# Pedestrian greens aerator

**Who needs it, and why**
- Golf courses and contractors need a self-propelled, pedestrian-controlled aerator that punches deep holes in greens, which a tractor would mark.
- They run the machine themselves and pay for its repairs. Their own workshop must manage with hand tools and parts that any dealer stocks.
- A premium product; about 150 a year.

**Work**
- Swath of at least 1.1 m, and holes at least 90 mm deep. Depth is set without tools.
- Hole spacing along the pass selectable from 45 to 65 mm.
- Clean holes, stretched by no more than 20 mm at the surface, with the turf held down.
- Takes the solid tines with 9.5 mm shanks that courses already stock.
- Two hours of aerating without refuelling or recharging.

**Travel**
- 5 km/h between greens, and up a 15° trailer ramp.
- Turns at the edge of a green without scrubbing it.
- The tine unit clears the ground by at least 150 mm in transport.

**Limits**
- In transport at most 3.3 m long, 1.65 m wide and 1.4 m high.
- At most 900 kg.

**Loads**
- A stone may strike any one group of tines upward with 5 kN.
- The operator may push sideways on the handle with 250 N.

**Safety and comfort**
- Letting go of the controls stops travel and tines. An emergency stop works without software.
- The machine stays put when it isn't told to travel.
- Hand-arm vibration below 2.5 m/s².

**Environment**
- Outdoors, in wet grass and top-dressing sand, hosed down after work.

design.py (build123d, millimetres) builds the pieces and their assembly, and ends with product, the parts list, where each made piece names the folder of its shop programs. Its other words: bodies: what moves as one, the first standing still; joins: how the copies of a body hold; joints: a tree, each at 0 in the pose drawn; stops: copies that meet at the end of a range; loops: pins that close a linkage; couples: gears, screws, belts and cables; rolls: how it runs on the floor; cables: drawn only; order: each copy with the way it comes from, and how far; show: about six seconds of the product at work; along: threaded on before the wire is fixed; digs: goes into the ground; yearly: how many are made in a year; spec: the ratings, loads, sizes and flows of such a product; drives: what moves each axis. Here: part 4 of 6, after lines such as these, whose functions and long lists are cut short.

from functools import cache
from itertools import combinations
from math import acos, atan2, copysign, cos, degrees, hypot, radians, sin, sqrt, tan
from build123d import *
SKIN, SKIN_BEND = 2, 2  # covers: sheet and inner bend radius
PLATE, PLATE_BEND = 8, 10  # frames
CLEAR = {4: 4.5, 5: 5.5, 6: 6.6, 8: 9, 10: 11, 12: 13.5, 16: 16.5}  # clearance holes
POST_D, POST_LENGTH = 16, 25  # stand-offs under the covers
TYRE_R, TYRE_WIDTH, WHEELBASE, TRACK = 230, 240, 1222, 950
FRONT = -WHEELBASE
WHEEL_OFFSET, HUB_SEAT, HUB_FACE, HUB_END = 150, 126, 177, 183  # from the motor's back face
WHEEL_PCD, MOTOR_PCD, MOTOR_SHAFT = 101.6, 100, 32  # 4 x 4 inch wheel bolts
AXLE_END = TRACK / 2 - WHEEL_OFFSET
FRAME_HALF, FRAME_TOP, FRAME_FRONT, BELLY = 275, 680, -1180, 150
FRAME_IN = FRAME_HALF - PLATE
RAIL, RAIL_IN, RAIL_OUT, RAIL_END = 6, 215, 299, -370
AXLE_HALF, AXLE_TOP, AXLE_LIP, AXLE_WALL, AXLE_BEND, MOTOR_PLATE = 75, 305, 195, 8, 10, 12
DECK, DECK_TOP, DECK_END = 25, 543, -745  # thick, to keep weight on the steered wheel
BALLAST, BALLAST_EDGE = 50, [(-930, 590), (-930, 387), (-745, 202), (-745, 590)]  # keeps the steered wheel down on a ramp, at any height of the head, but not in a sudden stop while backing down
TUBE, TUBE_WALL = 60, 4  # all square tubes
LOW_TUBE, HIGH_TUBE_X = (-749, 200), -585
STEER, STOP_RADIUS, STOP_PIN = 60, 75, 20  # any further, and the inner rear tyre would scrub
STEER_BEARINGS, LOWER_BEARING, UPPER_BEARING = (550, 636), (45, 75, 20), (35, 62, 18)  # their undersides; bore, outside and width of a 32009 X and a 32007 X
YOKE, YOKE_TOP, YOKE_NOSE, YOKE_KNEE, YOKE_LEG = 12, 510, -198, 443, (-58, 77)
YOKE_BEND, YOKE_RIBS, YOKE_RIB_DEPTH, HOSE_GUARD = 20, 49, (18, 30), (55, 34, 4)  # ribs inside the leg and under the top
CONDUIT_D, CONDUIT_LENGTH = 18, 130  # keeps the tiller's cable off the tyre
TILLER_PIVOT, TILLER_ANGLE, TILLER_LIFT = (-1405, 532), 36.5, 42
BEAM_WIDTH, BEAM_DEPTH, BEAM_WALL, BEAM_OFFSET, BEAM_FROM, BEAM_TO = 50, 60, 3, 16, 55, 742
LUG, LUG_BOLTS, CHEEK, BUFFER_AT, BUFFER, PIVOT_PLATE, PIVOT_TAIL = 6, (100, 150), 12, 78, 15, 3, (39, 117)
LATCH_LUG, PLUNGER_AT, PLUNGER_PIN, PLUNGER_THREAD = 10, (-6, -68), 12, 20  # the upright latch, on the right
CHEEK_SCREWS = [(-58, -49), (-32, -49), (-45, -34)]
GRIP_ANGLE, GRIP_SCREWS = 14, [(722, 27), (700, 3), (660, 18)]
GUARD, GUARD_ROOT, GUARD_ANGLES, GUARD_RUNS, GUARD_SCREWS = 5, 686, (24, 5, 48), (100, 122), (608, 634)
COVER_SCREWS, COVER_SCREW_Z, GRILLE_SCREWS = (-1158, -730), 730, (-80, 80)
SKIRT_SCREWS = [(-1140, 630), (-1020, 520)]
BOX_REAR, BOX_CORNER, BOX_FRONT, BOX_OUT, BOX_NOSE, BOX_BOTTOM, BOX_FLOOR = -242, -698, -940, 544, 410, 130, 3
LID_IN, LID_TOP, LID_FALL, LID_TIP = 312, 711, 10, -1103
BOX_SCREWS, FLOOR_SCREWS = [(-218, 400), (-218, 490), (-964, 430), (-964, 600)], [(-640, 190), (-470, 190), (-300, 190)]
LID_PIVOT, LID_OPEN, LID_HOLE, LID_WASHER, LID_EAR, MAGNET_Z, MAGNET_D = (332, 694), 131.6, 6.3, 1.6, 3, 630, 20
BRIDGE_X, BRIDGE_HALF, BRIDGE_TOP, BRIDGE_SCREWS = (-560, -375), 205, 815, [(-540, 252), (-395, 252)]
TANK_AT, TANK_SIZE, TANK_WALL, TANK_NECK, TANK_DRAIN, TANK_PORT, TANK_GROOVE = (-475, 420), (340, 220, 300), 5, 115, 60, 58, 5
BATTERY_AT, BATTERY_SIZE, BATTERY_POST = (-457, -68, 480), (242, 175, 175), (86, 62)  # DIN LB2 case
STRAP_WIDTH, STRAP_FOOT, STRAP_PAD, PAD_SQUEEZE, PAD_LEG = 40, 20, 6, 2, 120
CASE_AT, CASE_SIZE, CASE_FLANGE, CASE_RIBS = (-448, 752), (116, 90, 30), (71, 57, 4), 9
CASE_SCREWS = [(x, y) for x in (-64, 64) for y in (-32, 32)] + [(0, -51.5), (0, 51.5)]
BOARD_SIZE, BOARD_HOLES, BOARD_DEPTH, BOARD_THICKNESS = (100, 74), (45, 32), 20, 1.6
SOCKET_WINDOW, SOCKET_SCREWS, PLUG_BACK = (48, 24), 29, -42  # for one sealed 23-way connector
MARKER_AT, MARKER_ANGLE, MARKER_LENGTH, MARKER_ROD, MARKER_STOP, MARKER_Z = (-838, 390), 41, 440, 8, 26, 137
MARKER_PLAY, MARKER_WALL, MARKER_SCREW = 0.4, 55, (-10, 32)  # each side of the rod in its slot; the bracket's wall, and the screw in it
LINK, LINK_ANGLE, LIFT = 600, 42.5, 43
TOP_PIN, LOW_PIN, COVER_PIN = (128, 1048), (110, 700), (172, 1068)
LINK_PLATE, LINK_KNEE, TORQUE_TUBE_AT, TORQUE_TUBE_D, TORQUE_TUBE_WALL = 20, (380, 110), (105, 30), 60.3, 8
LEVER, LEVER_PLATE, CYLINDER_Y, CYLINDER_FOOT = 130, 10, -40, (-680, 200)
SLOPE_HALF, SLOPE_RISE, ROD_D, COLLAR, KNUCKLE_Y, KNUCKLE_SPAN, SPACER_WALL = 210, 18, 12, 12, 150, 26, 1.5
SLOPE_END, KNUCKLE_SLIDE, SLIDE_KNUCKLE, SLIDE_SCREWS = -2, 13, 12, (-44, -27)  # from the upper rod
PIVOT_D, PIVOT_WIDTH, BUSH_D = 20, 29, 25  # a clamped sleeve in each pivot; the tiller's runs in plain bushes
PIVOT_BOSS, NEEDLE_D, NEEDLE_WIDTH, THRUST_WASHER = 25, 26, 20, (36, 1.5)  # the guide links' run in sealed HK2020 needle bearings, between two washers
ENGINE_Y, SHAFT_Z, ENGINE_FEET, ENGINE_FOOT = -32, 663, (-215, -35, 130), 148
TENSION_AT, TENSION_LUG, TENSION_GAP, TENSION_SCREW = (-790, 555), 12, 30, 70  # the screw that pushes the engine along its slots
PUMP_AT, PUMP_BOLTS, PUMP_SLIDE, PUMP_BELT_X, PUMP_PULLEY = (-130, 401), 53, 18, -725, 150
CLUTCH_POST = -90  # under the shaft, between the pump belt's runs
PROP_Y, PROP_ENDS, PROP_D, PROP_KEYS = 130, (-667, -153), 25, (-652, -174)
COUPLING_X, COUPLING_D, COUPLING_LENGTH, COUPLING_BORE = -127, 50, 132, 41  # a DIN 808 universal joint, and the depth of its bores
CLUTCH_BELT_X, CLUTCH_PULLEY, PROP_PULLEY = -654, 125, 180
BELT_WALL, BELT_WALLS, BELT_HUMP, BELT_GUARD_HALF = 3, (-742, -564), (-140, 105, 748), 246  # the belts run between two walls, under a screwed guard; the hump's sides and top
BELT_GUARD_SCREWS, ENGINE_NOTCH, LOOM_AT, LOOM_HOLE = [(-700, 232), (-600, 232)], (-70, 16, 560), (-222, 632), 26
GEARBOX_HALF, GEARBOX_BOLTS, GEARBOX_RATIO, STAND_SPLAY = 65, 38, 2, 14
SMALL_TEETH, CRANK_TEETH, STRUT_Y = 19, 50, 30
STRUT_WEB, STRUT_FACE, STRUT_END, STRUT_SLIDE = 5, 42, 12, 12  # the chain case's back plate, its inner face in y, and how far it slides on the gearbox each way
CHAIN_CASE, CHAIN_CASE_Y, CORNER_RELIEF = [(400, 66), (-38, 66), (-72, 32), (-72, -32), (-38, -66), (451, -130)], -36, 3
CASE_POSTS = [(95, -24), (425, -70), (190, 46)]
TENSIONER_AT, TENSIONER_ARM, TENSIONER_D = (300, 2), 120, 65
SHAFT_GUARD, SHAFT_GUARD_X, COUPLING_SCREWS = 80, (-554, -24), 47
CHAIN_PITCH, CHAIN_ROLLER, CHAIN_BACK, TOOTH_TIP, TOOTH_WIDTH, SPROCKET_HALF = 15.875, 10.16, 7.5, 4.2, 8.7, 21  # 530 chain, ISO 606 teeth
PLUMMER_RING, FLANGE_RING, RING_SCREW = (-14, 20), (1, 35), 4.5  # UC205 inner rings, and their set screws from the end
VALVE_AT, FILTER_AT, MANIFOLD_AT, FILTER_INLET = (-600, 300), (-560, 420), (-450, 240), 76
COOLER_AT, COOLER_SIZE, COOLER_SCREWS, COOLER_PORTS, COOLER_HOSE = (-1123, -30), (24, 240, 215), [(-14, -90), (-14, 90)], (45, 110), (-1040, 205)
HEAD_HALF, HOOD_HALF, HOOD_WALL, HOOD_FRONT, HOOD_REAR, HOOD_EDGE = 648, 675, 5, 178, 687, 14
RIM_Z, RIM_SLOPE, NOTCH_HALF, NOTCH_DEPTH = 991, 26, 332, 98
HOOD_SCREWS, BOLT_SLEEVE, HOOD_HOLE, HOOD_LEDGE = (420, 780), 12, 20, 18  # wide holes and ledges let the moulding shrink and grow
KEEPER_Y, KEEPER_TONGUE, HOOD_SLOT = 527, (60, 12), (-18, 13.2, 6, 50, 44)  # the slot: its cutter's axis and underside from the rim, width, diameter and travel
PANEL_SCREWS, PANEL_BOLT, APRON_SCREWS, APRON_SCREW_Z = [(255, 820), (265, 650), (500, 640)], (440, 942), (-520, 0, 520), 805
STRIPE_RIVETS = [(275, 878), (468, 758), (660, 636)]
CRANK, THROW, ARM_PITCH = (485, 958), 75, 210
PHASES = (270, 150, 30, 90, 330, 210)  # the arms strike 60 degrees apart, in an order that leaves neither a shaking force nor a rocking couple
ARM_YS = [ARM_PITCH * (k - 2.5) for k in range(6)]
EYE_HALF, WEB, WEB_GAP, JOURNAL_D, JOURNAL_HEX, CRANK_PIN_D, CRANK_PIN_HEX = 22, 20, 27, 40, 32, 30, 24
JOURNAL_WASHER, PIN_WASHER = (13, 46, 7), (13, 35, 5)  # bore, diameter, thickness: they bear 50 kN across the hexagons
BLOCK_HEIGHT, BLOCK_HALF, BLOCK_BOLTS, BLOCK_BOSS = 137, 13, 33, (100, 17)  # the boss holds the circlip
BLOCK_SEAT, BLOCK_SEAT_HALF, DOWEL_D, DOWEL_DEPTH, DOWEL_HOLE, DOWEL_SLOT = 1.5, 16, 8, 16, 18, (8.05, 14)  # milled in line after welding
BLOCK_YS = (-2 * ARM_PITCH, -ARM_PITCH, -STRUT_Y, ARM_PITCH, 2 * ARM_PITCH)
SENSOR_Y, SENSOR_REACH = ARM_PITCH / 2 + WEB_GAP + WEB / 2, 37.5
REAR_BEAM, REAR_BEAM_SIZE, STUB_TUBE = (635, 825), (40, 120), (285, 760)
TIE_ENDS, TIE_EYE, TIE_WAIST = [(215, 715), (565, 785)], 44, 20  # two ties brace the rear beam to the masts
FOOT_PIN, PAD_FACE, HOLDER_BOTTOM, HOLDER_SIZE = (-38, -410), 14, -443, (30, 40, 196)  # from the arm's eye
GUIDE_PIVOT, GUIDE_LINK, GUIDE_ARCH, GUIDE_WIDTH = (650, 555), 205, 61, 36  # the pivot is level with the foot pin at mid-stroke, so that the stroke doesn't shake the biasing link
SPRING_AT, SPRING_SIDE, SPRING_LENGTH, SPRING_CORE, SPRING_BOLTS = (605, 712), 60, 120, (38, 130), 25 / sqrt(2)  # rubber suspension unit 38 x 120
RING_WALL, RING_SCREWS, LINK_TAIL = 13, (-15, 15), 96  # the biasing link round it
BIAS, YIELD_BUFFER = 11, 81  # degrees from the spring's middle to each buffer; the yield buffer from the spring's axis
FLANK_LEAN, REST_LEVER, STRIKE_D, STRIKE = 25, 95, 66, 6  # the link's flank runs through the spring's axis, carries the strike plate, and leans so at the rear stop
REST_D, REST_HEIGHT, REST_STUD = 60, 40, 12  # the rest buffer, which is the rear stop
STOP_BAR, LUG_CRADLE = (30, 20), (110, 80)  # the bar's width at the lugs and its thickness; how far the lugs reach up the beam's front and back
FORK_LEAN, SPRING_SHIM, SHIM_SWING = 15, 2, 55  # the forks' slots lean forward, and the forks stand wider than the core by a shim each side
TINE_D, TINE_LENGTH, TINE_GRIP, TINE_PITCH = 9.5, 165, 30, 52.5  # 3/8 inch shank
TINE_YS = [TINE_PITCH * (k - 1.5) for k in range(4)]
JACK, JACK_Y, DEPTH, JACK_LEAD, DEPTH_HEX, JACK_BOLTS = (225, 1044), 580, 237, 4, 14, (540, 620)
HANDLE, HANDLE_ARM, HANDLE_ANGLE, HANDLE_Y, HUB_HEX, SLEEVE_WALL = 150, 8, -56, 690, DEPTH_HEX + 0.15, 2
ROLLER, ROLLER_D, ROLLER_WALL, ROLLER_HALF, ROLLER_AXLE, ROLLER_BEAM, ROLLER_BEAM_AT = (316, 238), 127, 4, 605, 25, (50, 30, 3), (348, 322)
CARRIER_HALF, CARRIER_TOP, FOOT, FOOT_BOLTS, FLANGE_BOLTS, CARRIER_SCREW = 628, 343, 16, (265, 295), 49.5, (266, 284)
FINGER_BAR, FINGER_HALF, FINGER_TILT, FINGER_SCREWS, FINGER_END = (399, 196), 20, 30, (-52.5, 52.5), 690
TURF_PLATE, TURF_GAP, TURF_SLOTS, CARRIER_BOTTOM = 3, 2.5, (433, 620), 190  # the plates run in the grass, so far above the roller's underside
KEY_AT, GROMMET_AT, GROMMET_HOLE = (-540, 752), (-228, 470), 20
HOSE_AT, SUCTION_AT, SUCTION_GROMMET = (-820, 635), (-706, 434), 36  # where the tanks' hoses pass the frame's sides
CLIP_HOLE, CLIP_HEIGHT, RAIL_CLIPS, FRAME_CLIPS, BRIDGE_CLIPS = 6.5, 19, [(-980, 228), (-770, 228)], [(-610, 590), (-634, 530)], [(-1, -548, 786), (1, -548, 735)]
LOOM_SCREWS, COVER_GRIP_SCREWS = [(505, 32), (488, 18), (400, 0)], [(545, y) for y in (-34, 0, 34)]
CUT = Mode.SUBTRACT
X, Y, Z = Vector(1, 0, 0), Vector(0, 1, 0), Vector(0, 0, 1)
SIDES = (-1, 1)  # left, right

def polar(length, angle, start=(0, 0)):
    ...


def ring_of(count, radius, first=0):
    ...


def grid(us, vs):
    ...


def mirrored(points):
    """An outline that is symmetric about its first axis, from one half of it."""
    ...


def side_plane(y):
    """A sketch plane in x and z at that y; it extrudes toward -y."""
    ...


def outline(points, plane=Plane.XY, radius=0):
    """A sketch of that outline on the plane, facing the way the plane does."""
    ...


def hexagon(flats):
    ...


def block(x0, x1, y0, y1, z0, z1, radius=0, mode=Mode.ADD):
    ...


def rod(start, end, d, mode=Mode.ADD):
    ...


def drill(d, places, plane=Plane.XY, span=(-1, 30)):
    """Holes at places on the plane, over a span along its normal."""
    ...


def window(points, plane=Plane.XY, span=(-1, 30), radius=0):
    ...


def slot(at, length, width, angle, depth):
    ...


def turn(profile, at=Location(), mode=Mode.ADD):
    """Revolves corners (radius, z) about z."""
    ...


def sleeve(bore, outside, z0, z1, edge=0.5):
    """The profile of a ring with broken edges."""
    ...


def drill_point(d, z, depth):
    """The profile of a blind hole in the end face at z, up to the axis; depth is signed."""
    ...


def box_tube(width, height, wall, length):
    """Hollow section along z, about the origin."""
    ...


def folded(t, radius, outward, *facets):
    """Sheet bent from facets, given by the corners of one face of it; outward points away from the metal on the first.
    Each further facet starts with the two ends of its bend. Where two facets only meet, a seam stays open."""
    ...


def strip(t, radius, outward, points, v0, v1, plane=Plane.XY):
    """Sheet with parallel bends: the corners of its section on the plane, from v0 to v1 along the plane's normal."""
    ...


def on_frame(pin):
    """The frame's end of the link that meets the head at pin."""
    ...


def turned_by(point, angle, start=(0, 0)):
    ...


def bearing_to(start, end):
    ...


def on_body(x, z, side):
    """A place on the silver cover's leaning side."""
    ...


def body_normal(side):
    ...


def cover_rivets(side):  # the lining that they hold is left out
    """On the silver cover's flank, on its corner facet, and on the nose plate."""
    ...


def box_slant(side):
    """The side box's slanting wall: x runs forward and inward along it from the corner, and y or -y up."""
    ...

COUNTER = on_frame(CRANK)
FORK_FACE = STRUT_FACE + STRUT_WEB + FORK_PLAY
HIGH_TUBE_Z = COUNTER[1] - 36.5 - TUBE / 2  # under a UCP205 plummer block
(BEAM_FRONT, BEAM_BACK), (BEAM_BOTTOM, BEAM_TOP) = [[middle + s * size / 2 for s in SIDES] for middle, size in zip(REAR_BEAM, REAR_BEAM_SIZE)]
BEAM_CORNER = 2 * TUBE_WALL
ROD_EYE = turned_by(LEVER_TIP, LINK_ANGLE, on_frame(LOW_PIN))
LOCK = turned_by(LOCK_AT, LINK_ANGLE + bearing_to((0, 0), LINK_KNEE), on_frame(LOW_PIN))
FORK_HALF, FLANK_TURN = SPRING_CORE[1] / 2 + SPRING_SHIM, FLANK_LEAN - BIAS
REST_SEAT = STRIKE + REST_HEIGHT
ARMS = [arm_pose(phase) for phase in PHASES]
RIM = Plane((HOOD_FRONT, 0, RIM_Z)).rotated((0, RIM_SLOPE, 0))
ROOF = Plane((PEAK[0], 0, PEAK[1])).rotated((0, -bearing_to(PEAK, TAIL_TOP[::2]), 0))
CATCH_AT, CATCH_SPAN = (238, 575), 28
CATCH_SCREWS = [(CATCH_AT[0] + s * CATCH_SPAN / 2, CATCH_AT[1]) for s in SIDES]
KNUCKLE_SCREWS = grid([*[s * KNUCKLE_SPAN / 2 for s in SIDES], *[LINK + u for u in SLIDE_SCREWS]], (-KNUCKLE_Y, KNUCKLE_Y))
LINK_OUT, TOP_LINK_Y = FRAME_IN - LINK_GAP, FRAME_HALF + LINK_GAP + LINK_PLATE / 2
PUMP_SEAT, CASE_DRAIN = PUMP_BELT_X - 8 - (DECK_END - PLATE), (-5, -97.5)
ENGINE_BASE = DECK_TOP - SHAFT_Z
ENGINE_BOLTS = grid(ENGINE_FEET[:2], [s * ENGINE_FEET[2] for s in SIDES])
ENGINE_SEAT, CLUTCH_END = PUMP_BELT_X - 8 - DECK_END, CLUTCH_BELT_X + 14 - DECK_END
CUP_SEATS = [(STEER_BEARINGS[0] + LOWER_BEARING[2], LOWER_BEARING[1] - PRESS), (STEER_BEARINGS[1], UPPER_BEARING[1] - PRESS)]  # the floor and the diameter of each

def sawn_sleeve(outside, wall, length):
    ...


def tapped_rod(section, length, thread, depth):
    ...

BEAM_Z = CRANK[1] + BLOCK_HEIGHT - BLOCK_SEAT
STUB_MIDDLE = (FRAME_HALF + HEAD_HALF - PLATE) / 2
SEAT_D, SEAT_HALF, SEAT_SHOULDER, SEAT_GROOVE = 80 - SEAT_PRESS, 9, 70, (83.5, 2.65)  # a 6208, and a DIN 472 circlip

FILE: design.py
@cache
def make_strike_plate():
    """On the link's flank; it meets the whole face of the rest buffer when the link swings too far back."""
    with BuildPart() as p:
        rod((0, 0, 0), (0, 0, STRIKE), STRIKE_D)
    return p.part

@cache
def make_spring_lug():
    """A fork that cradles the rear beam, with a leg for the stop bar. Its slot sets the middle of the spring's swing."""
    front, back, top = BEAM_FRONT - SPRING_AT[0] - 0.2, BEAM_BACK - SPRING_AT[0] + 0.2, BEAM_BOTTOM - SPRING_AT[1]
    r, low, (front_tip, back_tip) = 5.25, -52, [top + height for height in LUG_CRADLE]
    cradle = [(front - 6, front_tip, 3), (front, front_tip), (front, top, BEAM_CORNER - 1), (back, top, BEAM_CORNER - 1), (back, back_tip), (back + 6, back_tip, 3), (back + 18, top, 60)]
    leg = [(*turned_by((REST_SEAT + u, s * (STOP_BAR[0] / 2 + 6) - REST_LEVER), FLANK_LEAN), radius) for u, s, radius in ((0, 1, 0), (0, -1, 0), (-12, -1, 8))]
    fork = [(*turned_by((u, v), -FORK_LEAN), radius) for u, v, radius in ((r, low, 2), (r, SPRING_BOLTS + r, r), (-r, SPRING_BOLTS + r, r), (-r, low + 12, 2), (-26, low + 12, 8))]
    with BuildPart() as p:
        extrude(outline([*cradle, *leg, (22, low - 4, 10), *fork, (-30, 28, 20)]), PLATE)
    return p.part


@cache
def make_spring_shim():
    """Once the core is in its fork, it is pushed onto the upper bolt and swung onto the lower. It is cut from 1 to 3 thick, and picked to suit the weldment and to centre the link on its arm."""
    half, r, upper = SPRING_CORE[0] / 2, CLEAR[10] / 2, (0, SPRING_BOLTS)
    swing = [(*polar(2 * SPRING_BOLTS, angle - 90, upper), 0) for angle in (0, SHIM_SWING / 2, SHIM_SWING)]
    with BuildPart() as p:
        block(-half, half, -half - 22, half + 7, 0, SPRING_SHIM, 3)
        slot((0, SPRING_BOLTS + half), 2 * (half + r), 2 * r, 90, SPRING_SHIM)
        extrude(Face(Wire([Edge.make_three_point_arc(*swing)]).offset_2d(r)), SPRING_SHIM, dir=Z, mode=CUT)
    return p.part


@cache
def make_stop_bar():
    """Across two spring lugs; it carries the rest buffer."""
    half, (width, thickness) = FORK_HALF + PLATE + 4, STOP_BAR
    edge = [(-half, width / 2, 3), (0, REST_D / 2 + 1, 40), (half, width / 2, 3)]
    with BuildPart() as p:
        extrude(outline([*edge, *[(-x, -y, radius) for x, y, radius in edge]], Plane.XY.offset(-thickness)), thickness)
        drill(10, [(0, 0)], span=(-thickness, 0))
    return p.part


@cache
def make_tine_holder():
    """Along z; the tines leave its underside, y = 0."""
    depth, height, length = HOLDER_SIZE
    with BuildPart() as p:
        block(-depth / 2, depth / 2, 0, height, -length / 2, length / 2)
        for z in TINE_YS:
            turn([(0, 0), *drill_point(TINE_D + 0.1, 0, TINE_GRIP)], Plane((0, 0, z), z_dir=Y).location, CUT)
        drill(8, [(14, z) for z in TINE_YS], Plane.YZ, (0, depth))
        drill(CLEAR[10], [(20, s * TINE_PITCH) for s in SIDES], Plane.YZ, (-depth, depth))
    return p.part


@cache
def make_tine():
    r = TINE_D / 2
    with BuildPart() as p:
        turn([(0, 0), (r - 0.8, 0), (r, 0.8), (r, TINE_LENGTH - 22), (0.8, TINE_LENGTH), (0, TINE_LENGTH)])
    return p.part


# ---------------------------------------------------------------- depth control
DEPTH_SHAFT = (-666, JACK_Y + 28.7)  # it ends inside the hood, and its washer clears the pinion


@cache
def make_depth_shaft():
    return tapped_rod(outline(hexagon(DEPTH_HEX)), DEPTH_SHAFT[1] - DEPTH_SHAFT[0], 8, 24)


@cache
def make_crank_sleeve():
    with BuildPart() as p:
        turn(sleeve(22 - 2 * SLEEVE_WALL, 22, 0, HANDLE_Y - 40 - JACK_Y - 28.7, 0))
    return p.part


def make_handle_spacer():
    """Inside the hub: the screw draws the arm onto the shaft's end, and leaves the jacks free."""
    return sawn_sleeve(BOLT_SLEEVE, SPACER_WALL, HANDLE_Y + DEPTH_SHAFT[0])


@cache
def make_handle_hub():
    with BuildPart() as p:
        rod((0, 0, 0), (0, 0, 40), 26)
        window(hexagon(HUB_HEX), span=(-1, 41))
    return p.part


@cache
def make_handle_arm():
    with BuildPart() as p:
        extrude(outline(mirrored([(-18, 18, 17), (HANDLE + 12, 12, 11)])), HANDLE_ARM)
        drill(CLEAR[8], [(0, 0)])
        drill(8, [(HANDLE, 0)])
    return p.part


def carrier_end(side):
    at = lambda x, y, z: (x, side * y, z)
    cheek = [(208, CARRIER_TOP), (320, CARRIER_TOP), (395, CARRIER_TOP), (445, 260), (445, CARRIER_BOTTOM), *[polar(s * FINGER_HALF, -FINGER_TILT, FINGER_BAR) for s in (1, -1)],
             (350, CARRIER_BOTTOM), (262, CARRIER_BOTTOM), (238, 215), (238, 275), (208, 305)]
    flange = [(208, CARRIER_HALF), (320, CARRIER_HALF), (320, JACK_Y - 25), (232, JACK_Y - 25), (208, JACK_Y + 10)]  # cut back from the tyre, for the head's tilt
    with BuildPart() as p:
        add(folded(PLATE, PLATE_BEND, Y * side, [at(x, CARRIER_HALF, z) for x, z in cheek], [at(x, y, CARRIER_TOP) for x, y in flange]))
        face = side_plane(side * (CARRIER_HALF - PLATE / 2))
        window([(ROLLER[0] - 14, 150), (ROLLER[0] + 14, 150), (ROLLER[0] + 14, ROLLER[1] + 14, 14), (ROLLER[0] - 14, ROLLER[1] + 14, 14)], face, (-5, 5))
        drill(CLEAR[12], [(ROLLER[0] + s * FLANGE_BOLTS, ROLLER[1]) for s in SIDES], face, (-5, 5))
        drill(8, [CARRIER_SCREW], face, (-5, 5))
        drill(CLEAR[10], [(x, side * JACK_Y) for x in FOOT_BOLTS], span=(CARRIER_TOP - PLATE - 1, CARRIER_TOP + 1))
    return p.part


@cache
def make_left_carrier():
    return carrier_end(-1)


@cache
def make_right_carrier():
    return carrier_end(1)


@cache
def make_roller_beam():
    with BuildPart() as p:
        box_tube(*ROLLER_BEAM, 2 * (CARRIER_HALF - PLATE))
    return p.part


@cache
def make_finger_bar():
    half = CARRIER_HALF - PLATE
    with BuildPart() as p:
        block(-FINGER_HALF, FINGER_HALF, 0, 20, -half, half)
        drill(8, [(0, y + dy) for y in ARM_YS for dy in FINGER_SCREWS], Plane.XZ, (-21, 1))
    return p.part


@cache
def make_turf_plate():
    """Spring steel that holds the turf down round the tines: it slopes from the finger bar to the ground. The origin is under the bar."""
    top, toe = ROLLER[1] - ROLLER_D / 2 + TURF_GAP + TURF_PLATE - FINGER_BAR[1], FINGER_END - FINGER_BAR[0] - 28
    section = [polar(-FINGER_HALF, -FINGER_TILT), (-top / tan(radians(FINGER_TILT)), top), (toe, top), polar(29, 15, (toe, top))]
    with BuildPart() as p:
        add(strip(TURF_PLATE, 4 * TURF_PLATE, Z, section, -ARM_PITCH / 2 + 4, ARM_PITCH / 2 - 4, Plane.XZ))
        with BuildSketch(Plane.XY.offset(top)):
            with Locations([(sum(TURF_SLOTS) / 2 - FINGER_BAR[0], y) for y in TINE_YS]):
                SlotOverall(TURF_SLOTS[1] - TURF_SLOTS[0], 26)
        extrude(amount=-TURF_PLATE, mode=CUT)
        drill(CLEAR[8], [(0, y) for y in FINGER_SCREWS], Plane.XY.rotated((0, FINGER_TILT, 0)), (-TURF_PLATE - 1, 1))
    return p.part


@cache
def make_roller_tube():
    with BuildPart() as p:
        turn(sleeve(ROLLER_D - 2 * ROLLER_WALL, ROLLER_D, -ROLLER_HALF, ROLLER_HALF, 0))
    return p.part


@cache
def make_roller_disc():
    with BuildPart() as p:
        turn(sleeve(ROLLER_AXLE + 0.3, ROLLER_D - 2 * ROLLER_WALL - 0.4, 0, PLATE, 0))
    return p.part


@cache
def make_roller_axle():
    with BuildPart() as p:
        rod((0, 0, -CARRIER_HALF - 36), (0, 0, CARRIER_HALF + 36), ROLLER_AXLE)
    return p.part


# ---------------------------------------------------------------- where every copy stands
def at(point, z_dir=Z, x_dir=None):
    return Plane(point, z_dir=z_dir, x_dir=x_dir).location


def hinged(point, angle=0, y=0):
    """A flat piece stood up at (x, z) and turned in that plane; its thickness runs from y toward -y."""
    return side_plane(y).location * Location((*point, 0), (0, 0, angle))


def across(point, y, way, angle=0):
    """At (x, z) and y, with its own z along y or -y."""
    return at((point[0], y, point[1]), Y * way, Vector(*polar(1, angle)).rotate(Axis.X, 90))


def both(outer, thickness, point=(0, 0), angle=0):
    """A plate on each side, with its outer face at that y."""
    return [hinged(point, angle, thickness - outer), hinged(point, angle, outer)]


def raised(places, by):
    return [place * Pos(0, 0, by) for place in places]


def behind(places, grip):
    """The nuts of bolts that pass through so much."""
    return [place * Pos(0, 0, -grip) * Rot(180, 0, 0) for place in places]


def on_slant(side, u, z, out=0):
    return box_slant(side).location * Pos(u, side * z, out)


HERE = [Location()]
WHEELS = [across((FRONT, TYRE_R), -WHEEL_OFFSET, 1), *[across((0, TYRE_R), s * AXLE_END, s) for s in SIDES]]
TILLER = across(TILLER_PIVOT, 0, 1, 180 - TILLER_ANGLE)
ON_BEAM = lambda u, v: TILLER * at((u, v, 0), Y, X)
ENGINE = Pos(DECK_END, ENGINE_Y, SHAFT_Z)
ENGINE_SHAFT = ENGINE * at((0, 0, 0), X, Z)
PUMP = at((DECK_END - PLATE, *PUMP_AT), X, Y)
PROP = lambda x: at((x, PROP_Y, COUNTER[1]), X, -Z)
PLUMMER = at((HIGH_TUBE_X, PROP_Y, COUNTER[1]), X, Z)
STRUT = lambda y: hinged(COUNTER, LINK_ANGLE, y)
STRUT_FOOT = STRUT(STRUT_Y) * at((LINK - BLOCK_HEIGHT, 0, 0), -X, -Y)
TENSIONER = STRUT(0) * Pos(*TENSIONER_AT)
TENSION = lambda out: across(TENSION_AT, ENGINE_Y + ENGINE_FOOT + out, 1)
LIFT_FRAME = lambda y: hinged(on_frame(LOW_PIN), LINK_ANGLE, y)
SLOPE = hinged(on_frame(COVER_PIN), LINK_ANGLE) * Rot(-90, 0, 0)
RODS = (on_frame(COVER_PIN), COVER_PIN)
RAM_ANGLE = bearing_to(CYLINDER_FOOT, ROD_EYE)
RAM_PINS = [hinged(pin, 0, CYLINDER_Y) for pin in (CYLINDER_FOOT, ROD_EYE)]
LIFT_PINS = [across(pin, s * y, s * way) for pin, y, way in ((on_frame(LOW_PIN), FRAME_IN, -1), (on_frame(TOP_PIN), FRAME_HALF, 1), (LOW_PIN, FRAME_IN, -1), (TOP_PIN, FRAME_HALF, 1)) for s in SIDES]
OUTWARD = [copysign(1, y) for y in ARM_YS]
EYES = [hinged(eye, tilt, y) for (eye, _, tilt), y in zip(ARMS, ARM_YS)]
GUIDES = [hinged(foot, bearing_to(foot, GUIDE_PIVOT), y) for (_, foot, _), y in zip(ARMS, ARM_YS)]
GUIDE_PINS = [guide * Pos(x, 0, 0) for guide in GUIDES for x in (0, GUIDE_LINK)]
WEBS = [(k, way * OUTWARD[k]) for k in range(6) for way in ((-1, 1) if 0 < k < 5 else (-1,))]  # arm, and the side of it
BLOCKS = [*[across(CRANK, y, copysign(1, y), 90) for y in BLOCK_YS], hinged(CRANK, LINK_ANGLE + 180, STRUT_Y)]
JOURNAL_WASHERS = [across(CRANK, ARM_YS[k] + s * WEB_GAP, -s) for k, s in WEBS]
PIN_WASHERS = [*[across(ARMS[k][0], ARM_YS[k] + s * (WEB_GAP + WEB), s) for k, s in WEBS], *[across(ARMS[k][0], ARM_YS[k] + OUTWARD[k] * WEB_GAP, OUTWARD[k]) for k in (0, 5)]]
END_WASHERS = [*raised(WHEELS, HUB_END), ENGINE_SHAFT * Pos(0, 0, CLUTCH_END), at((CLUTCH_BELT_X - 14, PROP_Y, COUNTER[1]), -X), STRUT(-SPROCKET_HALF)]
SMALL_WASHERS = [PUMP * Pos(0, 0, PUMP_SEAT + 16), across(JACK, DEPTH_SHAFT[1], 1)]
SPRINGS = [hinged(SPRING_AT, 0, y) for y in ARM_YS]
CORES = [hinged(SPRING_AT, -FORK_LEAN, y) for y in ARM_YS]
CORE_FIXINGS = [core * Pos(0, s * SPRING_BOLTS, FORK_HALF + PLATE) for core in CORES for s in SIDES]
STRIKE_PLATES, STOP_BARS = ([hinged(SPRING_AT, lean, y) * at((out, -REST_LEVER, 0), way, Z) for y in ARM_YS] for lean, out, way in ((FLANK_TURN, 0, X), (FLANK_LEAN, REST_SEAT, -X)))
TIE_FIXINGS = [across(end, s * FRAME_HALF, s) for s in SIDES for end in TIE_ENDS]
JACKS = [Pos(JACK[0], s * JACK_Y, JACK[1]) for s in SIDES]
HANDLE_AT = lambda y: hinged(JACK, HANDLE_ANGLE, y)
FLANGE_UNITS = [across(ROLLER, s * CARRIER_HALF, s) for s in SIDES]
TANKS = [Pos(TANK_AT[0], s * TANK_AT[1], BOX_BOTTOM + BOX_FLOOR) for s in SIDES]
TANK_TOP = lambda tank, x, y: tank * Pos(-x, y, TANK_SIZE[2])
BATTERY = Pos(*BATTERY_AT) * Rot(0, 0, 90)
CASE = hinged(CASE_AT, 0, -BRIDGE_HALF)
FUSES = across(CASE_AT, BRIDGE_HALF, 1)
BOARD = CASE * Pos(0, 0, BOARD_DEPTH) * Rot(180, 0, 0)
VALVE = at((VALVE_AT[0], -FRAME_IN, VALVE_AT[1]), Y, -X)
FILTER, MANIFOLD = hinged(FILTER_AT, 0, FRAME_IN), hinged(MANIFOLD_AT, 0, FRAME_IN)
COOLER = Pos(*COOLER_AT, DECK_TOP)
MARKERS = [Pos(MARKER_AT[0], s * MARKER_AT[1], MARKER_Z) * Rot(0, 0, 180 - s * MARKER_ANGLE) for s in SIDES]
SKIRT_POSTS = [across(p, s * FRAME_HALF, s) for s in SIDES for p in SKIRT_SCREWS]
PANEL_POSTS = [across(p, s * HEAD_HALF, s) for s in SIDES for p in PANEL_SCREWS]
LID_PIVOTS = [at((x, s * LID_PIVOT[0], LID_PIVOT[1]), X * way) for s in SIDES for x, way in ((BOX_FRONT, -1), (BOX_REAR, 1))]
LOOM_FIXINGS = [TILLER * at((u, v, -BEAM_WIDTH / 2), -Z) for u, v in LOOM_SCREWS]
GUARD_FIXINGS = [ON_BEAM(u, BEAM_OFFSET + BEAM_DEPTH / 2) for u in GUARD_SCREWS]
COVER_FIXINGS = [at(on_body(x, COVER_SCREW_Z, s), body_normal(s)) for s in SIDES for x in COVER_SCREWS]
APRON_FIXINGS = [at((BEAM_BACK, y, APRON_SCREW_Z), X) for y in APRON_SCREWS]
CLIPS = [*[Pos(x, -y, FRAME_TOP + RAIL) for x, y in RAIL_CLIPS], *[across(p, -FRAME_IN, 1, angle) for p, angle in zip(FRAME_CLIPS, (40, 65))], *[across((x, z), s * (BRIDGE_HALF - SKIN), -s) for s, x, z in BRIDGE_CLIPS]]
corners = lambda u, v: grid((-u, u), (-v, v))

PLACES = {
    "Frame side": both(FRAME_HALF, PLATE),
    "Ballast": both(FRAME_HALF + BALLAST, BALLAST),
    "Rail": [Pos(0, 0, FRAME_TOP + RAIL / 2) * Rot(90 - s * 90, 0, 0) for s in SIDES],
    "Deck": [Pos(FRONT, 0, DECK_TOP - DECK)],
    "Brace": [Pos(FRONT, 0, FRAME_TOP - RAIL)],
    "Headstock": [Pos(FRONT, 0, DECK_TOP - DECK)],
    "Bulkhead": [Plane.YZ.offset(DECK_END - PLATE).location],
    "Low tube": [hinged(LOW_TUBE)],
    "High tube": [hinged((HIGH_TUBE_X, HIGH_TUBE_Z))],
    "Axle channel": HERE,
    "Motor plate": raised(WHEELS[1:], -MOTOR_PLATE),
    "Tube sleeve": [*[Pos(HIGH_TUBE_X, PROP_Y + s * 52.5, HIGH_TUBE_Z + TUBE / 2) for s in SIDES], *[at((STUB_TUBE[0] + TUBE / 2, s * y, STUB_TUBE[1]), X) for s in SIDES for y in JACK_BOLTS]],
    "Gearbox stand": [Pos(0, PROP_Y, 0)],
    "Cylinder lug": [hinged(CYLINDER_FOOT, 0, CYLINDER_Y + dy) for dy in (-PIVOT_WIDTH / 2, PIVOT_WIDTH / 2 + LEVER_PLATE)],
    "Tension lug": [hinged(TENSION_AT, 0, ENGINE_Y + ENGINE_FOOT + TENSION_GAP + TENSION_LUG)], "Tension nut": [TENSION(TENSION_GAP + TENSION_LUG)], "Tension screw": [TENSION(TENSION_SCREW)],
    "Front belt wall": [Plane.YZ.offset(BELT_WALLS[0]).location], "Rear belt wall": [Plane.YZ.offset(BELT_WALLS[1]).location], "Belt guard": HERE,
    "Belt guard screw": [Pos(x, s * y, FRAME_TOP + RAIL + SKIN) for s in SIDES for x, y in BELT_GUARD_SCREWS],
    "Battery tray": [Pos(BATTERY_AT[0], 0, BATTERY_AT[2])],
    "Cover bracket": [Pos(x, 0, 0) * Rot(0, 0, 90 - s * 90) for s in SIDES for x in COVER_SCREWS],
    "Cover post": SKIRT_POSTS + PANEL_POSTS,
    # wheels: front, left, right
    "Front motor": WHEELS[:1], "Front motor shaft": WHEELS[:1], "Rear motor": WHEELS[1:], "Rear motor shaft": WHEELS[1:],
    "Motor screw": [w * at((*p, -MOTOR_PLATE), -Z) for w in WHEELS for p in ring_of(4, MOTOR_PCD / 2, 45)],
    "Hub": raised(WHEELS, HUB_SEAT), "Rim": raised(WHEELS, WHEEL_OFFSET), "Tyre": raised(WHEELS, WHEEL_OFFSET),
    "Wheel bolt": [w * Pos(*p, HUB_FACE + 4) for w in WHEELS for p in ring_of(4, WHEEL_PCD / 2, 45)],
    "End washer": END_WASHERS, "End screw": raised(END_WASHERS, 4),
    # steering and tiller
    "Yoke": [Pos(FRONT, 0, 0)], "Hose guard": [Pos(FRONT, -WHEEL_OFFSET - YOKE, 0)], "Yoke rib": [Plane.YZ.offset(FRONT + s * YOKE_RIBS).location for s in SIDES],
    "Conduit": [at((FRONT - YOKE_RIBS - YOKE / 2, 0, YOKE_TOP - YOKE - CONDUIT_D / 2), X)],
    "Spindle": [Pos(FRONT, 0, YOKE_TOP - YOKE)], "Stop pin": [Pos(FRONT - STOP_RADIUS, 0, YOKE_TOP - YOKE)],
    "Lower cup": (lower := [Pos(FRONT, 0, CUP_SEATS[0][0]) * Rot(180, 0, 0)]), "Lower cone": lower, "Lower seal": [Pos(FRONT, 0, STEER_BEARINGS[0] - 15)],
    "Steering cup": (upper := [Pos(FRONT, 0, STEER_BEARINGS[1])]), "Steering cone": upper,
    "Steering seal": [Pos(FRONT, 0, FRAME_TOP - 10)], "Spindle spacer": raised(upper, UPPER_BEARING[2]), "Lock nut": [Pos(FRONT, 0, FRAME_TOP + 2)],
    "Hinge cheek": both(BEAM_WIDTH / 2 - 0.5, CHEEK, TILLER_PIVOT), "Tiller bush": both(BEAM_WIDTH / 2 - 0.5, CHEEK, TILLER_PIVOT),
    "Cheek screw": [hinged(TILLER_PIVOT, 0, 0.5 - BEAM_WIDTH / 2) * Pos(*p) for p in CHEEK_SCREWS],  # the cable's clamp that they hold between the cheeks is left out
    "Buffer seat": [ON_BEAM(BUFFER_AT, BEAM_OFFSET - BEAM_DEPTH / 2 - BUFFER)], "Buffer": [ON_BEAM(BUFFER_AT, BEAM_OFFSET - BEAM_DEPTH / 2 - BUFFER)],
    "Tiller lug": [TILLER * Pos(0, 0, -BEAM_WIDTH / 2 - LUG)], "Latch lug": [TILLER * Pos(0, 0, BEAM_WIDTH / 2)],
    "Tiller sleeve": [TILLER * Pos(0, 0, -BEAM_WIDTH / 2)],
    "Pivot plate": [TILLER * Pos(0, 0, -BEAM_WIDTH / 2 - LUG - PIVOT_PLATE) * Rot(0, 0, PIVOT_TAIL[1])],
    "Tiller bolt": (pivot := [TILLER * at((0, 0, -BEAM_WIDTH / 2 - LUG - PIVOT_PLATE), -Z)]), "Tiller nut": behind(pivot, BEAM_WIDTH + LUG + LATCH_LUG + PIVOT_PLATE),
    "Lug bolt": (bolts := [TILLER * at((u, BEAM_OFFSET, -BEAM_WIDTH / 2 - LUG), -Z) for u in LUG_BOLTS]), "Lug nut": behind(bolts, BEAM_WIDTH + LUG + LATCH_LUG),
    "Plunger": [TILLER * Pos(*PLUNGER_AT, BEAM_WIDTH / 2 + LATCH_LUG)],
    "Tiller beam": [TILLER * at((0, 0, 0), X, -Z)], "Beam sleeve": [TILLER * Pos(u, BEAM_OFFSET, BEAM_WIDTH / 2) for u in LUG_BOLTS],
    "Tiller head": [TILLER], "Body switch": [TILLER], "Left wing": [TILLER], "Right wing": [TILLER], "Left rocker": [TILLER], "Right rocker": [TILLER],
    "Left button": [TILLER], "Right button": [TILLER], "Left pitch button": [TILLER], "Right pitch button": [TILLER], "Stop button": [TILLER],
    "Grip screw": [TILLER * at((u, v, s * BEAM_WIDTH / 2), Z * s) for s in SIDES for u, v in GRIP_SCREWS],
    "Loom screw": LOOM_FIXINGS,  # the ties that they hold inside the beam are left out
    "Rivet nut": [*LOOM_FIXINGS, *GUARD_FIXINGS, *raised(COVER_FIXINGS, -SKIN)],
    "Hand guard": [ON_BEAM(GUARD_ROOT, BEAM_OFFSET + BEAM_DEPTH / 2)],
    "Guard screw": raised(GUARD_FIXINGS, GUARD),
    # engine, pump and belts
    "Engine block": [ENGINE], "Engine shroud": [ENGINE], "Air cleaner": [ENGINE], "Oil cap": [ENGINE], "Silencer": [ENGINE], "Heat shield": [ENGINE], "Engine shaft": [ENGINE_SHAFT],
    "Engine washer": (washers := [ENGINE * at((*p, ENGINE_BASE - DECK), -Z) for p in ENGINE_BOLTS]), "Engine screw": raised(washers, 2),
    "Engine pulley": [ENGINE_SHAFT * Pos(0, 0, ENGINE_SEAT + 8)], "Clutch rotor": [ENGINE_SHAFT], "Clutch coil": [ENGINE_SHAFT], "Clutch screw": [ENGINE_SHAFT * Pos(CLUTCH_POST, 0, 39)],
    "Pump": [PUMP], "Pump shaft": [PUMP], "Pump pulley": [PUMP * Pos(0, 0, PUMP_SEAT + 8)],
    "Pump washer": (washers := [PUMP * Pos(s * PUMP_BOLTS, 0, PLATE) for s in SIDES]), "Pump bolt": raised(washers, 2), "Pump nut": behind(washers, PLATE + 16),
    "Small washer": SMALL_WASHERS, "Small screw": raised(SMALL_WASHERS, 4),
    "Pump belt": [Plane.YZ.offset(PUMP_BELT_X).location], "Clutch belt": [Plane.YZ.offset(CLUTCH_BELT_X).location], "Crank chain": [STRUT(0)],
    "Tensioner": [TENSIONER], "Tensioner roller": [TENSIONER], "Tensioner screw": behind([TENSIONER * Pos(-TENSIONER_ARM, 0, 0)], STRUT_FACE + STRUT_WEB),
    "Prop shaft": [PROP(PROP_ENDS[0])], "Prop key": [PROP(x) for x in PROP_KEYS], "Prop pulley": [PROP(CLUTCH_BELT_X)], "Prop spacer": [PROP(CLUTCH_BELT_X + 14)],
    "Plummer block": [PLUMMER], "Plummer ring": [PLUMMER],
    "Plummer bolt": (bolts := [Pos(HIGH_TUBE_X, PROP_Y + s * 52.5, COUNTER[1] - 21.5) for s in SIDES]), "Plummer nut": behind(bolts, 15 + TUBE),
    "Coupling": [PROP(COUPLING_X)], "Coupling screw": [at((COUPLING_X + s * COUPLING_SCREWS, PROP_Y, COUNTER[1] + PROP_D / 2 + 10)) for s in SIDES],
    "Shaft guard": [PROP(sum(SHAFT_GUARD_X) / 2)],
    "Gearbox": [Pos(COUNTER[0], PROP_Y, COUNTER[1])], "Gearbox input": [at((COUNTER[0], PROP_Y, COUNTER[1]), -X, -Z)], "Gearbox output": [STRUT(PROP_Y)],
    "Gearbox screw": [at((COUNTER[0] + u, PROP_Y + v, COUNTER[1] - GEARBOX_HALF - 5), -Z) for u, v in corners(GEARBOX_BOLTS, GEARBOX_BOLTS)],
    "Small sprocket": [STRUT(0)], "Fork bush": [STRUT(FORK_FACE)], "Strut web": [STRUT(STRUT_FACE + STRUT_WEB)], "Strut end": [STRUT_FOOT],
    "Strut screw": [STRUT_FOOT * Pos(s * BLOCK_BOLTS, 0, STRUT_END) for s in SIDES],
    "Chain case": [STRUT(0)], "Case post": [STRUT(STRUT_FACE) * Pos(*p) for p in CASE_POSTS], "Post screw": [STRUT(CHAIN_CASE_Y - SKIN) * Pos(*p) for p in CASE_POSTS],
    "Valve block": [VALVE], "Oil filter": [FILTER], "Manifold": [MANIFOLD], "Hydraulics screw": [unit * at((s * 30, 0, -PLATE), -Z) for unit in (VALVE, FILTER, MANIFOLD) for s in SIDES],
    "Oil cooler": [COOLER], "Cooler screw": [COOLER * Pos(*p, 6) for p in COOLER_SCREWS],
    # lift
    "Lower link": both(LINK_OUT, LINK_PLATE, on_frame(LOW_PIN), LINK_ANGLE),
    "Link bush": [place for pin in (on_frame(LOW_PIN), LOW_PIN) for place in both(LINK_OUT, LINK_PLATE, pin)],
    "Torque tube": [LIFT_FRAME(0) * Pos(*TORQUE_TUBE_AT)],
    "Lift lever": [LIFT_FRAME(CYLINDER_Y + dy) for dy in (-PIVOT_WIDTH / 2, PIVOT_WIDTH / 2 + LEVER_PLATE)],
    "Top link": [hinged(on_frame(TOP_PIN), LINK_ANGLE, s * TOP_LINK_Y) for s in SIDES],
    "Lift pin": LIFT_PINS, "Shim pack": LIFT_PINS, "Lift washer": behind(LIFT_PINS, PLATE), "Lift nut": behind(LIFT_PINS, PLATE + 3),
    "Lift lock": [across(LOCK, -FRAME_HALF, -1)],  # let go, its pin stands under the raised link, for transport and for changing tines
    "Cylinder barrel": [hinged(CYLINDER_FOOT, RAM_ANGLE, CYLINDER_Y)], "Cylinder rod": [hinged(ROD_EYE, RAM_ANGLE, CYLINDER_Y)],
    "Cylinder bolt": (bolts := raised(RAM_PINS, PIVOT_WIDTH / 2 + LEVER_PLATE)), "Cylinder nut": behind(bolts, PIVOT_WIDTH + 2 * LEVER_PLATE),
    "Sloping cover": [SLOPE], "Knuckle": [hinged(RODS[0], LINK_ANGLE, s * KNUCKLE_Y) for s in SIDES],
    "Slide knuckle": [hinged(RODS[1], LINK_ANGLE, s * KNUCKLE_Y + SLIDE_KNUCKLE / 2) for s in SIDES],
    "Knuckle screw": [SLOPE * Pos(*p, SLOPE_RISE) for p in KNUCKLE_SCREWS],
    "Cover rod": [hinged(pin) for pin in RODS], "Rod spacer": [across(RODS[0], s * (KNUCKLE_Y + 15.25), s) for s in SIDES],
    "Collar": (collars := [hinged(pin, 135, s * (FRAME_IN - COLLAR / 2)) for pin in RODS for s in SIDES]),
    "Collar screw": [collar * at((ROD_D / 2 + 6, 0, 0), X) for collar in collars],
    "Catch": [on_slant(s, *CATCH_AT, -SKIN) * Rot(0, 0, 90 - s * 90) for s in SIDES], "Catch screw": [on_slant(s, *p) for s in SIDES for p in CATCH_SCREWS],
    "Cover grip": [SLOPE * Pos(COVER_GRIP_SCREWS[0][0], 0, SLOPE_RISE)], "Grip bolt": (bolts := [SLOPE * Pos(*p, SLOPE_RISE + 12) for p in COVER_GRIP_SCREWS]), "Grip nut": behind(bolts, 12 + SKIN),

    # head
    "Head side": both(HEAD_HALF, PLATE), "Mast": both(FRAME_HALF, PLATE), "Top beam": [Pos(CRANK[0], 0, BEAM_Z)], "Rear beam": [hinged(REAR_BEAM)],
    "Tie lug": both(FRAME_HALF, PLATE), "Beam tie": both(FRAME_IN, PLATE, TIE_ENDS[0], bearing_to(*TIE_ENDS)), "Tie bolt": TIE_FIXINGS, "Tie nut": behind(TIE_FIXINGS, 2 * PLATE),
    "Stub tube": [across(STUB_TUBE, s * STUB_MIDDLE, s) for s in SIDES],
    "Panel stay": [at((HOOD_FRONT + SKIN + PLATE / 2, s * PANEL_BOLT[0], PANEL_BOLT[1]), X, Y * s) for s in SIDES],
    "Left head panel": HERE, "Right head panel": HERE, "Apron": HERE, "Hood": [RIM.location],
    "Stripe": both(HOOD_HALF + SKIN, SKIN), "Trim rivet": [across(p, s * (HOOD_HALF + SKIN), s) for s in SIDES for p in STRIPE_RIVETS],
    "Hood keeper": [at((HOOD_FRONT - SKIN, s * KEEPER_Y, RIM_Z), X, Y) for s in SIDES],
    "Panel screw": raised(PANEL_POSTS, POST_LENGTH + SKIN), "Panel bolt": [at((HOOD_FRONT, s * PANEL_BOLT[0], PANEL_BOLT[1]), -X) for s in SIDES],
    "Apron nut": APRON_FIXINGS, "Apron screw": raised(APRON_FIXINGS, SKIN),
    "Hood sleeve": (fixings := [at((HOOD_REAR, s * HOOD_SCREWS[0], HOOD_SCREWS[1]), X) for s in SIDES]), "Hood washer": fixings, "Hood screw": raised(fixings, 2),
    "Hood nut": raised(fixings, BEAM_BACK - HOOD_REAR),
    "Crank sensor": (sensor := [Pos(CRANK[0], SENSOR_Y, BEAM_Z + PLATE)]), "Sensor nut": behind(sensor, PLATE),
    # crankshaft
    "Bearing block": BLOCKS, "Main outer ring": BLOCKS, "Main inner ring": BLOCKS, "Block circlip": raised(BLOCKS, SEAT_HALF + 0.05),
    "Block screw": [Pos(CRANK[0] + s * BLOCK_BOLTS, y, BEAM_Z + PLATE) for y in BLOCK_YS for s in SIDES],
    "Block dowel": [Pos(CRANK[0], y, CRANK[1] + BLOCK_HEIGHT - DOWEL_DEPTH) for y in BLOCK_YS],
    "Sprocket journal": [hinged(CRANK, 90)], "Crank key": [hinged(CRANK, 90)], "Crank sprocket": [hinged(CRANK, 90)],
    "Journal": [hinged(CRANK, 90, y) for y in BLOCK_YS if abs(y) > STRUT_Y],
    "Journal spacer": [across(CRANK, y + s * 9, s) for y in BLOCK_YS if abs(y) > STRUT_Y for s in SIDES],
    "Web spacer": [across(CRANK, s * (STRUT_Y + 9), s) for s in SIDES],
    "Crank web": [hinged(CRANK, PHASES[k], ARM_YS[k] + s * (WEB_GAP + WEB / 2)) for k, s in WEBS],
    "Crank pin": [hinged(ARMS[k][0], PHASES[k], ARM_YS[k]) for k in range(1, 5)],
    "End pin": [across(ARMS[k][0], ARM_YS[k], OUTWARD[k], PHASES[k]) for k in (0, 5)],
    "Pin spacer": [across(ARMS[k][0], ARM_YS[k] + s * 16, s) for k in range(6) for s in SIDES],
    "Journal washer": JOURNAL_WASHERS, "Journal screw": raised(JOURNAL_WASHERS, JOURNAL_WASHER[2]), "Pin washer": PIN_WASHERS, "Pin screw": raised(PIN_WASHERS, PIN_WASHER[2]),
    # tine arms, from left to right
    "Tine arm": EYES, "Retaining ring": raised(EYES, 16.05),
    "Arm outer ring": (rings := [eye * Pos(0, 0, z) for eye in EYES for z in (-16, 0)]), "Arm inner ring": rings,
    "Guide link": [guide * Pos(0, 0, z) for guide in GUIDES for z in (-PIVOT_WIDTH / 2 - PLATE, PIVOT_WIDTH / 2)],
    "Pivot bearing": GUIDE_PINS, "Pivot sleeve": raised(GUIDE_PINS + RAM_PINS, -PIVOT_WIDTH / 2),
    "Thrust washer": [pivot * at((0, 0, s * (PIVOT_WIDTH / 2 - THRUST_WASHER[1])), Z * s) for pivot in GUIDE_PINS for s in SIDES],
    "Guide bolt": (bolts := raised(GUIDE_PINS, PIVOT_WIDTH / 2 + PLATE)), "Guide nut": behind(bolts, PIVOT_WIDTH + 2 * PLATE),
    "Biasing link": SPRINGS, "Rubber spring": CORES, "Spring core": CORES, "Link screw": [core * at((u, SPRING_SIDE / 2 + 12, 0), Y) for core in CORES for u in RING_SCREWS],
    "Spring lug": [spring * Pos(0, 0, z) for spring in SPRINGS for z in (-FORK_HALF - PLATE, FORK_HALF)],
    "Spring shim": [core * Pos(0, 0, z) for core in CORES for z in (-FORK_HALF, FORK_HALF - SPRING_SHIM)],
    "Spring washer": CORE_FIXINGS + (backs := behind(CORE_FIXINGS, 2 * (FORK_HALF + PLATE))), "Spring bolt": raised(CORE_FIXINGS, 2), "Spring nut": raised(backs, 2),
    "Strike plate": STRIKE_PLATES, "Stop bar": STOP_BARS, "Rest buffer": STOP_BARS, "Link buffer": [at((BEAM_FRONT, y, SPRING_AT[1] + YIELD_BUFFER), -X) for y in ARM_YS],
    "Tine holder": (holders := [eye * Pos(PAD_FACE + HOLDER_SIZE[0] / 2, HOLDER_BOTTOM, 0) for eye in EYES]),
    "Holder screw": [holder * at((HOLDER_SIZE[0] / 2, 20, s * TINE_PITCH), X) for holder in holders for s in SIDES],
    "Tine": [holder * at((0, TINE_GRIP, z), -Y) for holder in holders for z in TINE_YS],
    "Tine screw": [holder * at((TINE_D / 2 + 12, 14, z), X) for holder in holders for z in TINE_YS],
    # depth control
    "Jack": JACKS, "Jack screw": JACKS, "Jack leg": JACKS, "Jack pinion": [HANDLE_AT(s * JACK_Y) for s in SIDES],
    "Jack bolt": (bolts := [at((JACK[0] + 22, s * y, STUB_TUBE[1]), -X) for s in SIDES for y in JACK_BOLTS]), "Jack nut": behind(bolts, STUB_TUBE[0] + TUBE / 2 - JACK[0] - 22),
    "Depth shaft": [HANDLE_AT(DEPTH_SHAFT[1])], "Crank sleeve": [HANDLE_AT(-JACK_Y - 28.5)], "Handle hub": [HANDLE_AT(40 - HANDLE_Y)], "Handle arm": [HANDLE_AT(-HANDLE_Y)],
    "Handle spacer": [HANDLE_AT(-HANDLE_Y)], "Handle screw": [HANDLE_AT(-HANDLE_Y - HANDLE_ARM)], "Handle grip": [HANDLE_AT(-HANDLE_Y - HANDLE_ARM) * Pos(HANDLE, 0, 0)],
    "Left carrier": HERE, "Right carrier": HERE, "Roller beam": [hinged(ROLLER_BEAM_AT)], "Finger bar": [hinged(FINGER_BAR, -FINGER_TILT)],
    "Carrier screw": [across(CARRIER_SCREW, s * CARRIER_HALF, s) for s in SIDES],  # the roller's scraper that they hold is left out
    "Foot screw": (bolts := [Pos(x, s * JACK_Y, CARRIER_TOP + FOOT) for s in SIDES for x in FOOT_BOLTS]), "Foot nut": behind(bolts, FOOT + PLATE),
    "Turf plate": [Pos(FINGER_BAR[0], y, FINGER_BAR[1]) for y in ARM_YS],
    "Turf screw": [hinged(FINGER_BAR, -FINGER_TILT, y + dy) * at((0, -TURF_PLATE, 0), -Y) for y in ARM_YS for dy in FINGER_SCREWS],
    "Roller tube": [hinged(ROLLER)], "Roller axle": [hinged(ROLLER)], "Roller disc": [across(ROLLER, s * (ROLLER_HALF - PLATE - 4), s) for s in SIDES],
    "Flange unit": FLANGE_UNITS, "Flange ring": (rings := [across(ROLLER, s * CARRIER_HALF, s, 90) for s in SIDES]),
    "Flange washer": (washers := [unit * Pos(s * FLANGE_BOLTS, 0, 13) for unit in FLANGE_UNITS for s in SIDES]), "Flange nut": raised(washers, 2.5), "Flange bolt": behind(washers, 13 + PLATE),
    "Ring screw": [ring * at((PROP_D / 2 + 6, 0, end - RING_SCREW), X) for ring, end in zip([PLUMMER, *rings], (PLUMMER_RING[1], FLANGE_RING[1], FLANGE_RING[1]))],
    # bodywork, tanks and electrics
    "Left cover": HERE, "Right cover": HERE, "Cover roof": HERE, "Nose plate": HERE, "Grille": HERE, "Nose skirt": HERE, "Bridge": HERE,
    "Cover screw": COVER_FIXINGS, "Cover rivet": [rivet.location for s in SIDES for rivet in cover_rivets(s)],
    "Grille screw": (bolts := [ROOF.location * Pos(18, y, 0) for y in GRILLE_SCREWS]), "Grille nut": behind(bolts, 2 * SKIN),
    "Skirt screw": raised(SKIRT_POSTS, POST_LENGTH + SKIN),
    "Bridge screw": [Pos(x, s * y, FRAME_TOP + RAIL + SKIN) for s in SIDES for x, y in BRIDGE_SCREWS],
    "Left box wall": HERE, "Right box wall": HERE, "Left box floor": HERE, "Right box floor": HERE, "Left lid": HERE, "Right lid": HERE,
    "Box screw": [across(p, s * (FRAME_HALF + SKIN), s) for s in SIDES for p in BOX_SCREWS], "Floor screw": [across(p, s * (FRAME_HALF + BOX_FLOOR), s) for s in SIDES for p in FLOOR_SCREWS],
    "Lid ear": [at((BOX_FRONT - LID_WASHER - LID_EAR / 2, s * LID_PIVOT[0], LID_PIVOT[1]), X, Y) * Rot(0, 0, -s * LID_FALL) for s in SIDES],
    "Lid washer": LID_PIVOTS, "Lid screw": [pivot * Pos(0, 0, LID_WASHER + t) for pivot, t in zip(LID_PIVOTS, (LID_EAR, SKIN) * 2)], "Lid nut": behind(LID_PIVOTS, SKIN),
    "Tank": TANKS, "Tank strap": TANKS, "Strap pad": TANKS, "Filler cap": [TANK_TOP(tank, TANK_NECK, TANK_PORT) for tank in TANKS],  # fuel on the left, oil on the right
    "Dip pipe": [TANK_TOP(tank, TANK_DRAIN, -TANK_PORT) for tank in TANKS], "Fuel gauge": [TANK_TOP(TANKS[0], TANK_NECK, -TANK_PORT)], "Suction pipe": [TANK_TOP(TANKS[1], TANK_NECK, -TANK_PORT)],
    "Cable clip": CLIPS, "Grommet": [at((DECK_END - PLATE, *GROMMET_AT), X)], "Loom grommet": [at((BELT_WALLS[1], *LOOM_AT), X, Y)],
    "Hose grommet": [across(HOSE_AT, s * FRAME_IN, s) for s in SIDES], "Blanking plug": [across(SUCTION_AT, -FRAME_IN, -1)], "Suction grommet": [across(SUCTION_AT, FRAME_IN, 1)],
    "Battery": [BATTERY], "Battery strap": [BATTERY],
    "Strap nut": (nuts := [place * Pos(s * (length / 2 + STRAP_FOOT), 0, SKIN) for place, length in ((TANKS[0], TANK_SIZE[0]), (TANKS[1], TANK_SIZE[0]), (BATTERY, BATTERY_SIZE[0])) for s in SIDES]),
    "Strap screw": behind(nuts, SKIN + BOX_FLOOR),
    "Controller case": [CASE], "Controller board": [BOARD], "Board screw": [BOARD * Pos(*p, BOARD_THICKNESS) for p in corners(*BOARD_HOLES)],
    "Case seal": [CASE], "Controller socket": [CASE], "Controller plug": [CASE], "Socket screw": behind([CASE * Pos(s * SOCKET_SCREWS, 0, 0) for s in SIDES], SKIN),
    "Case screw": (bolts := [*[CASE * Pos(*p, CASE_FLANGE[2]) for p in CASE_SCREWS], *[FUSES * Pos(s * 52, 0, 4) for s in SIDES]]), "Case nut": behind(bolts, 4 + SKIN),
    "Fuse box": [FUSES], "Key switch": (switch := [hinged(KEY_AT, 0, -BRIDGE_HALF)]), "Switch nut": behind(switch, SKIN),
    "Left marker bracket": [Pos(MARKER_AT[0], -MARKER_AT[1], MARKER_Z + 7)], "Right marker bracket": [Pos(*MARKER_AT, MARKER_Z + 7)],
    "Bracket screw": [across((MARKER_AT[0] + MARKER_SCREW[0], MARKER_Z + 7 + MARKER_SCREW[1]), s * (MARKER_AT[1] - MARKER_WALL + 5), s) for s in SIDES],  # the clip that it holds is left out
    "Marker plate": MARKERS, "Marker rod": MARKERS, "Left finger": MARKERS[:1], "Right finger": MARKERS[1:], "Friction washer": raised(MARKERS, 5),
    "Marker bolt": behind(MARKERS, 0), "Marker spring": raised(MARKERS, 12), "Marker washer": raised(MARKERS, 42), "Marker nut": raised(MARKERS, 44),
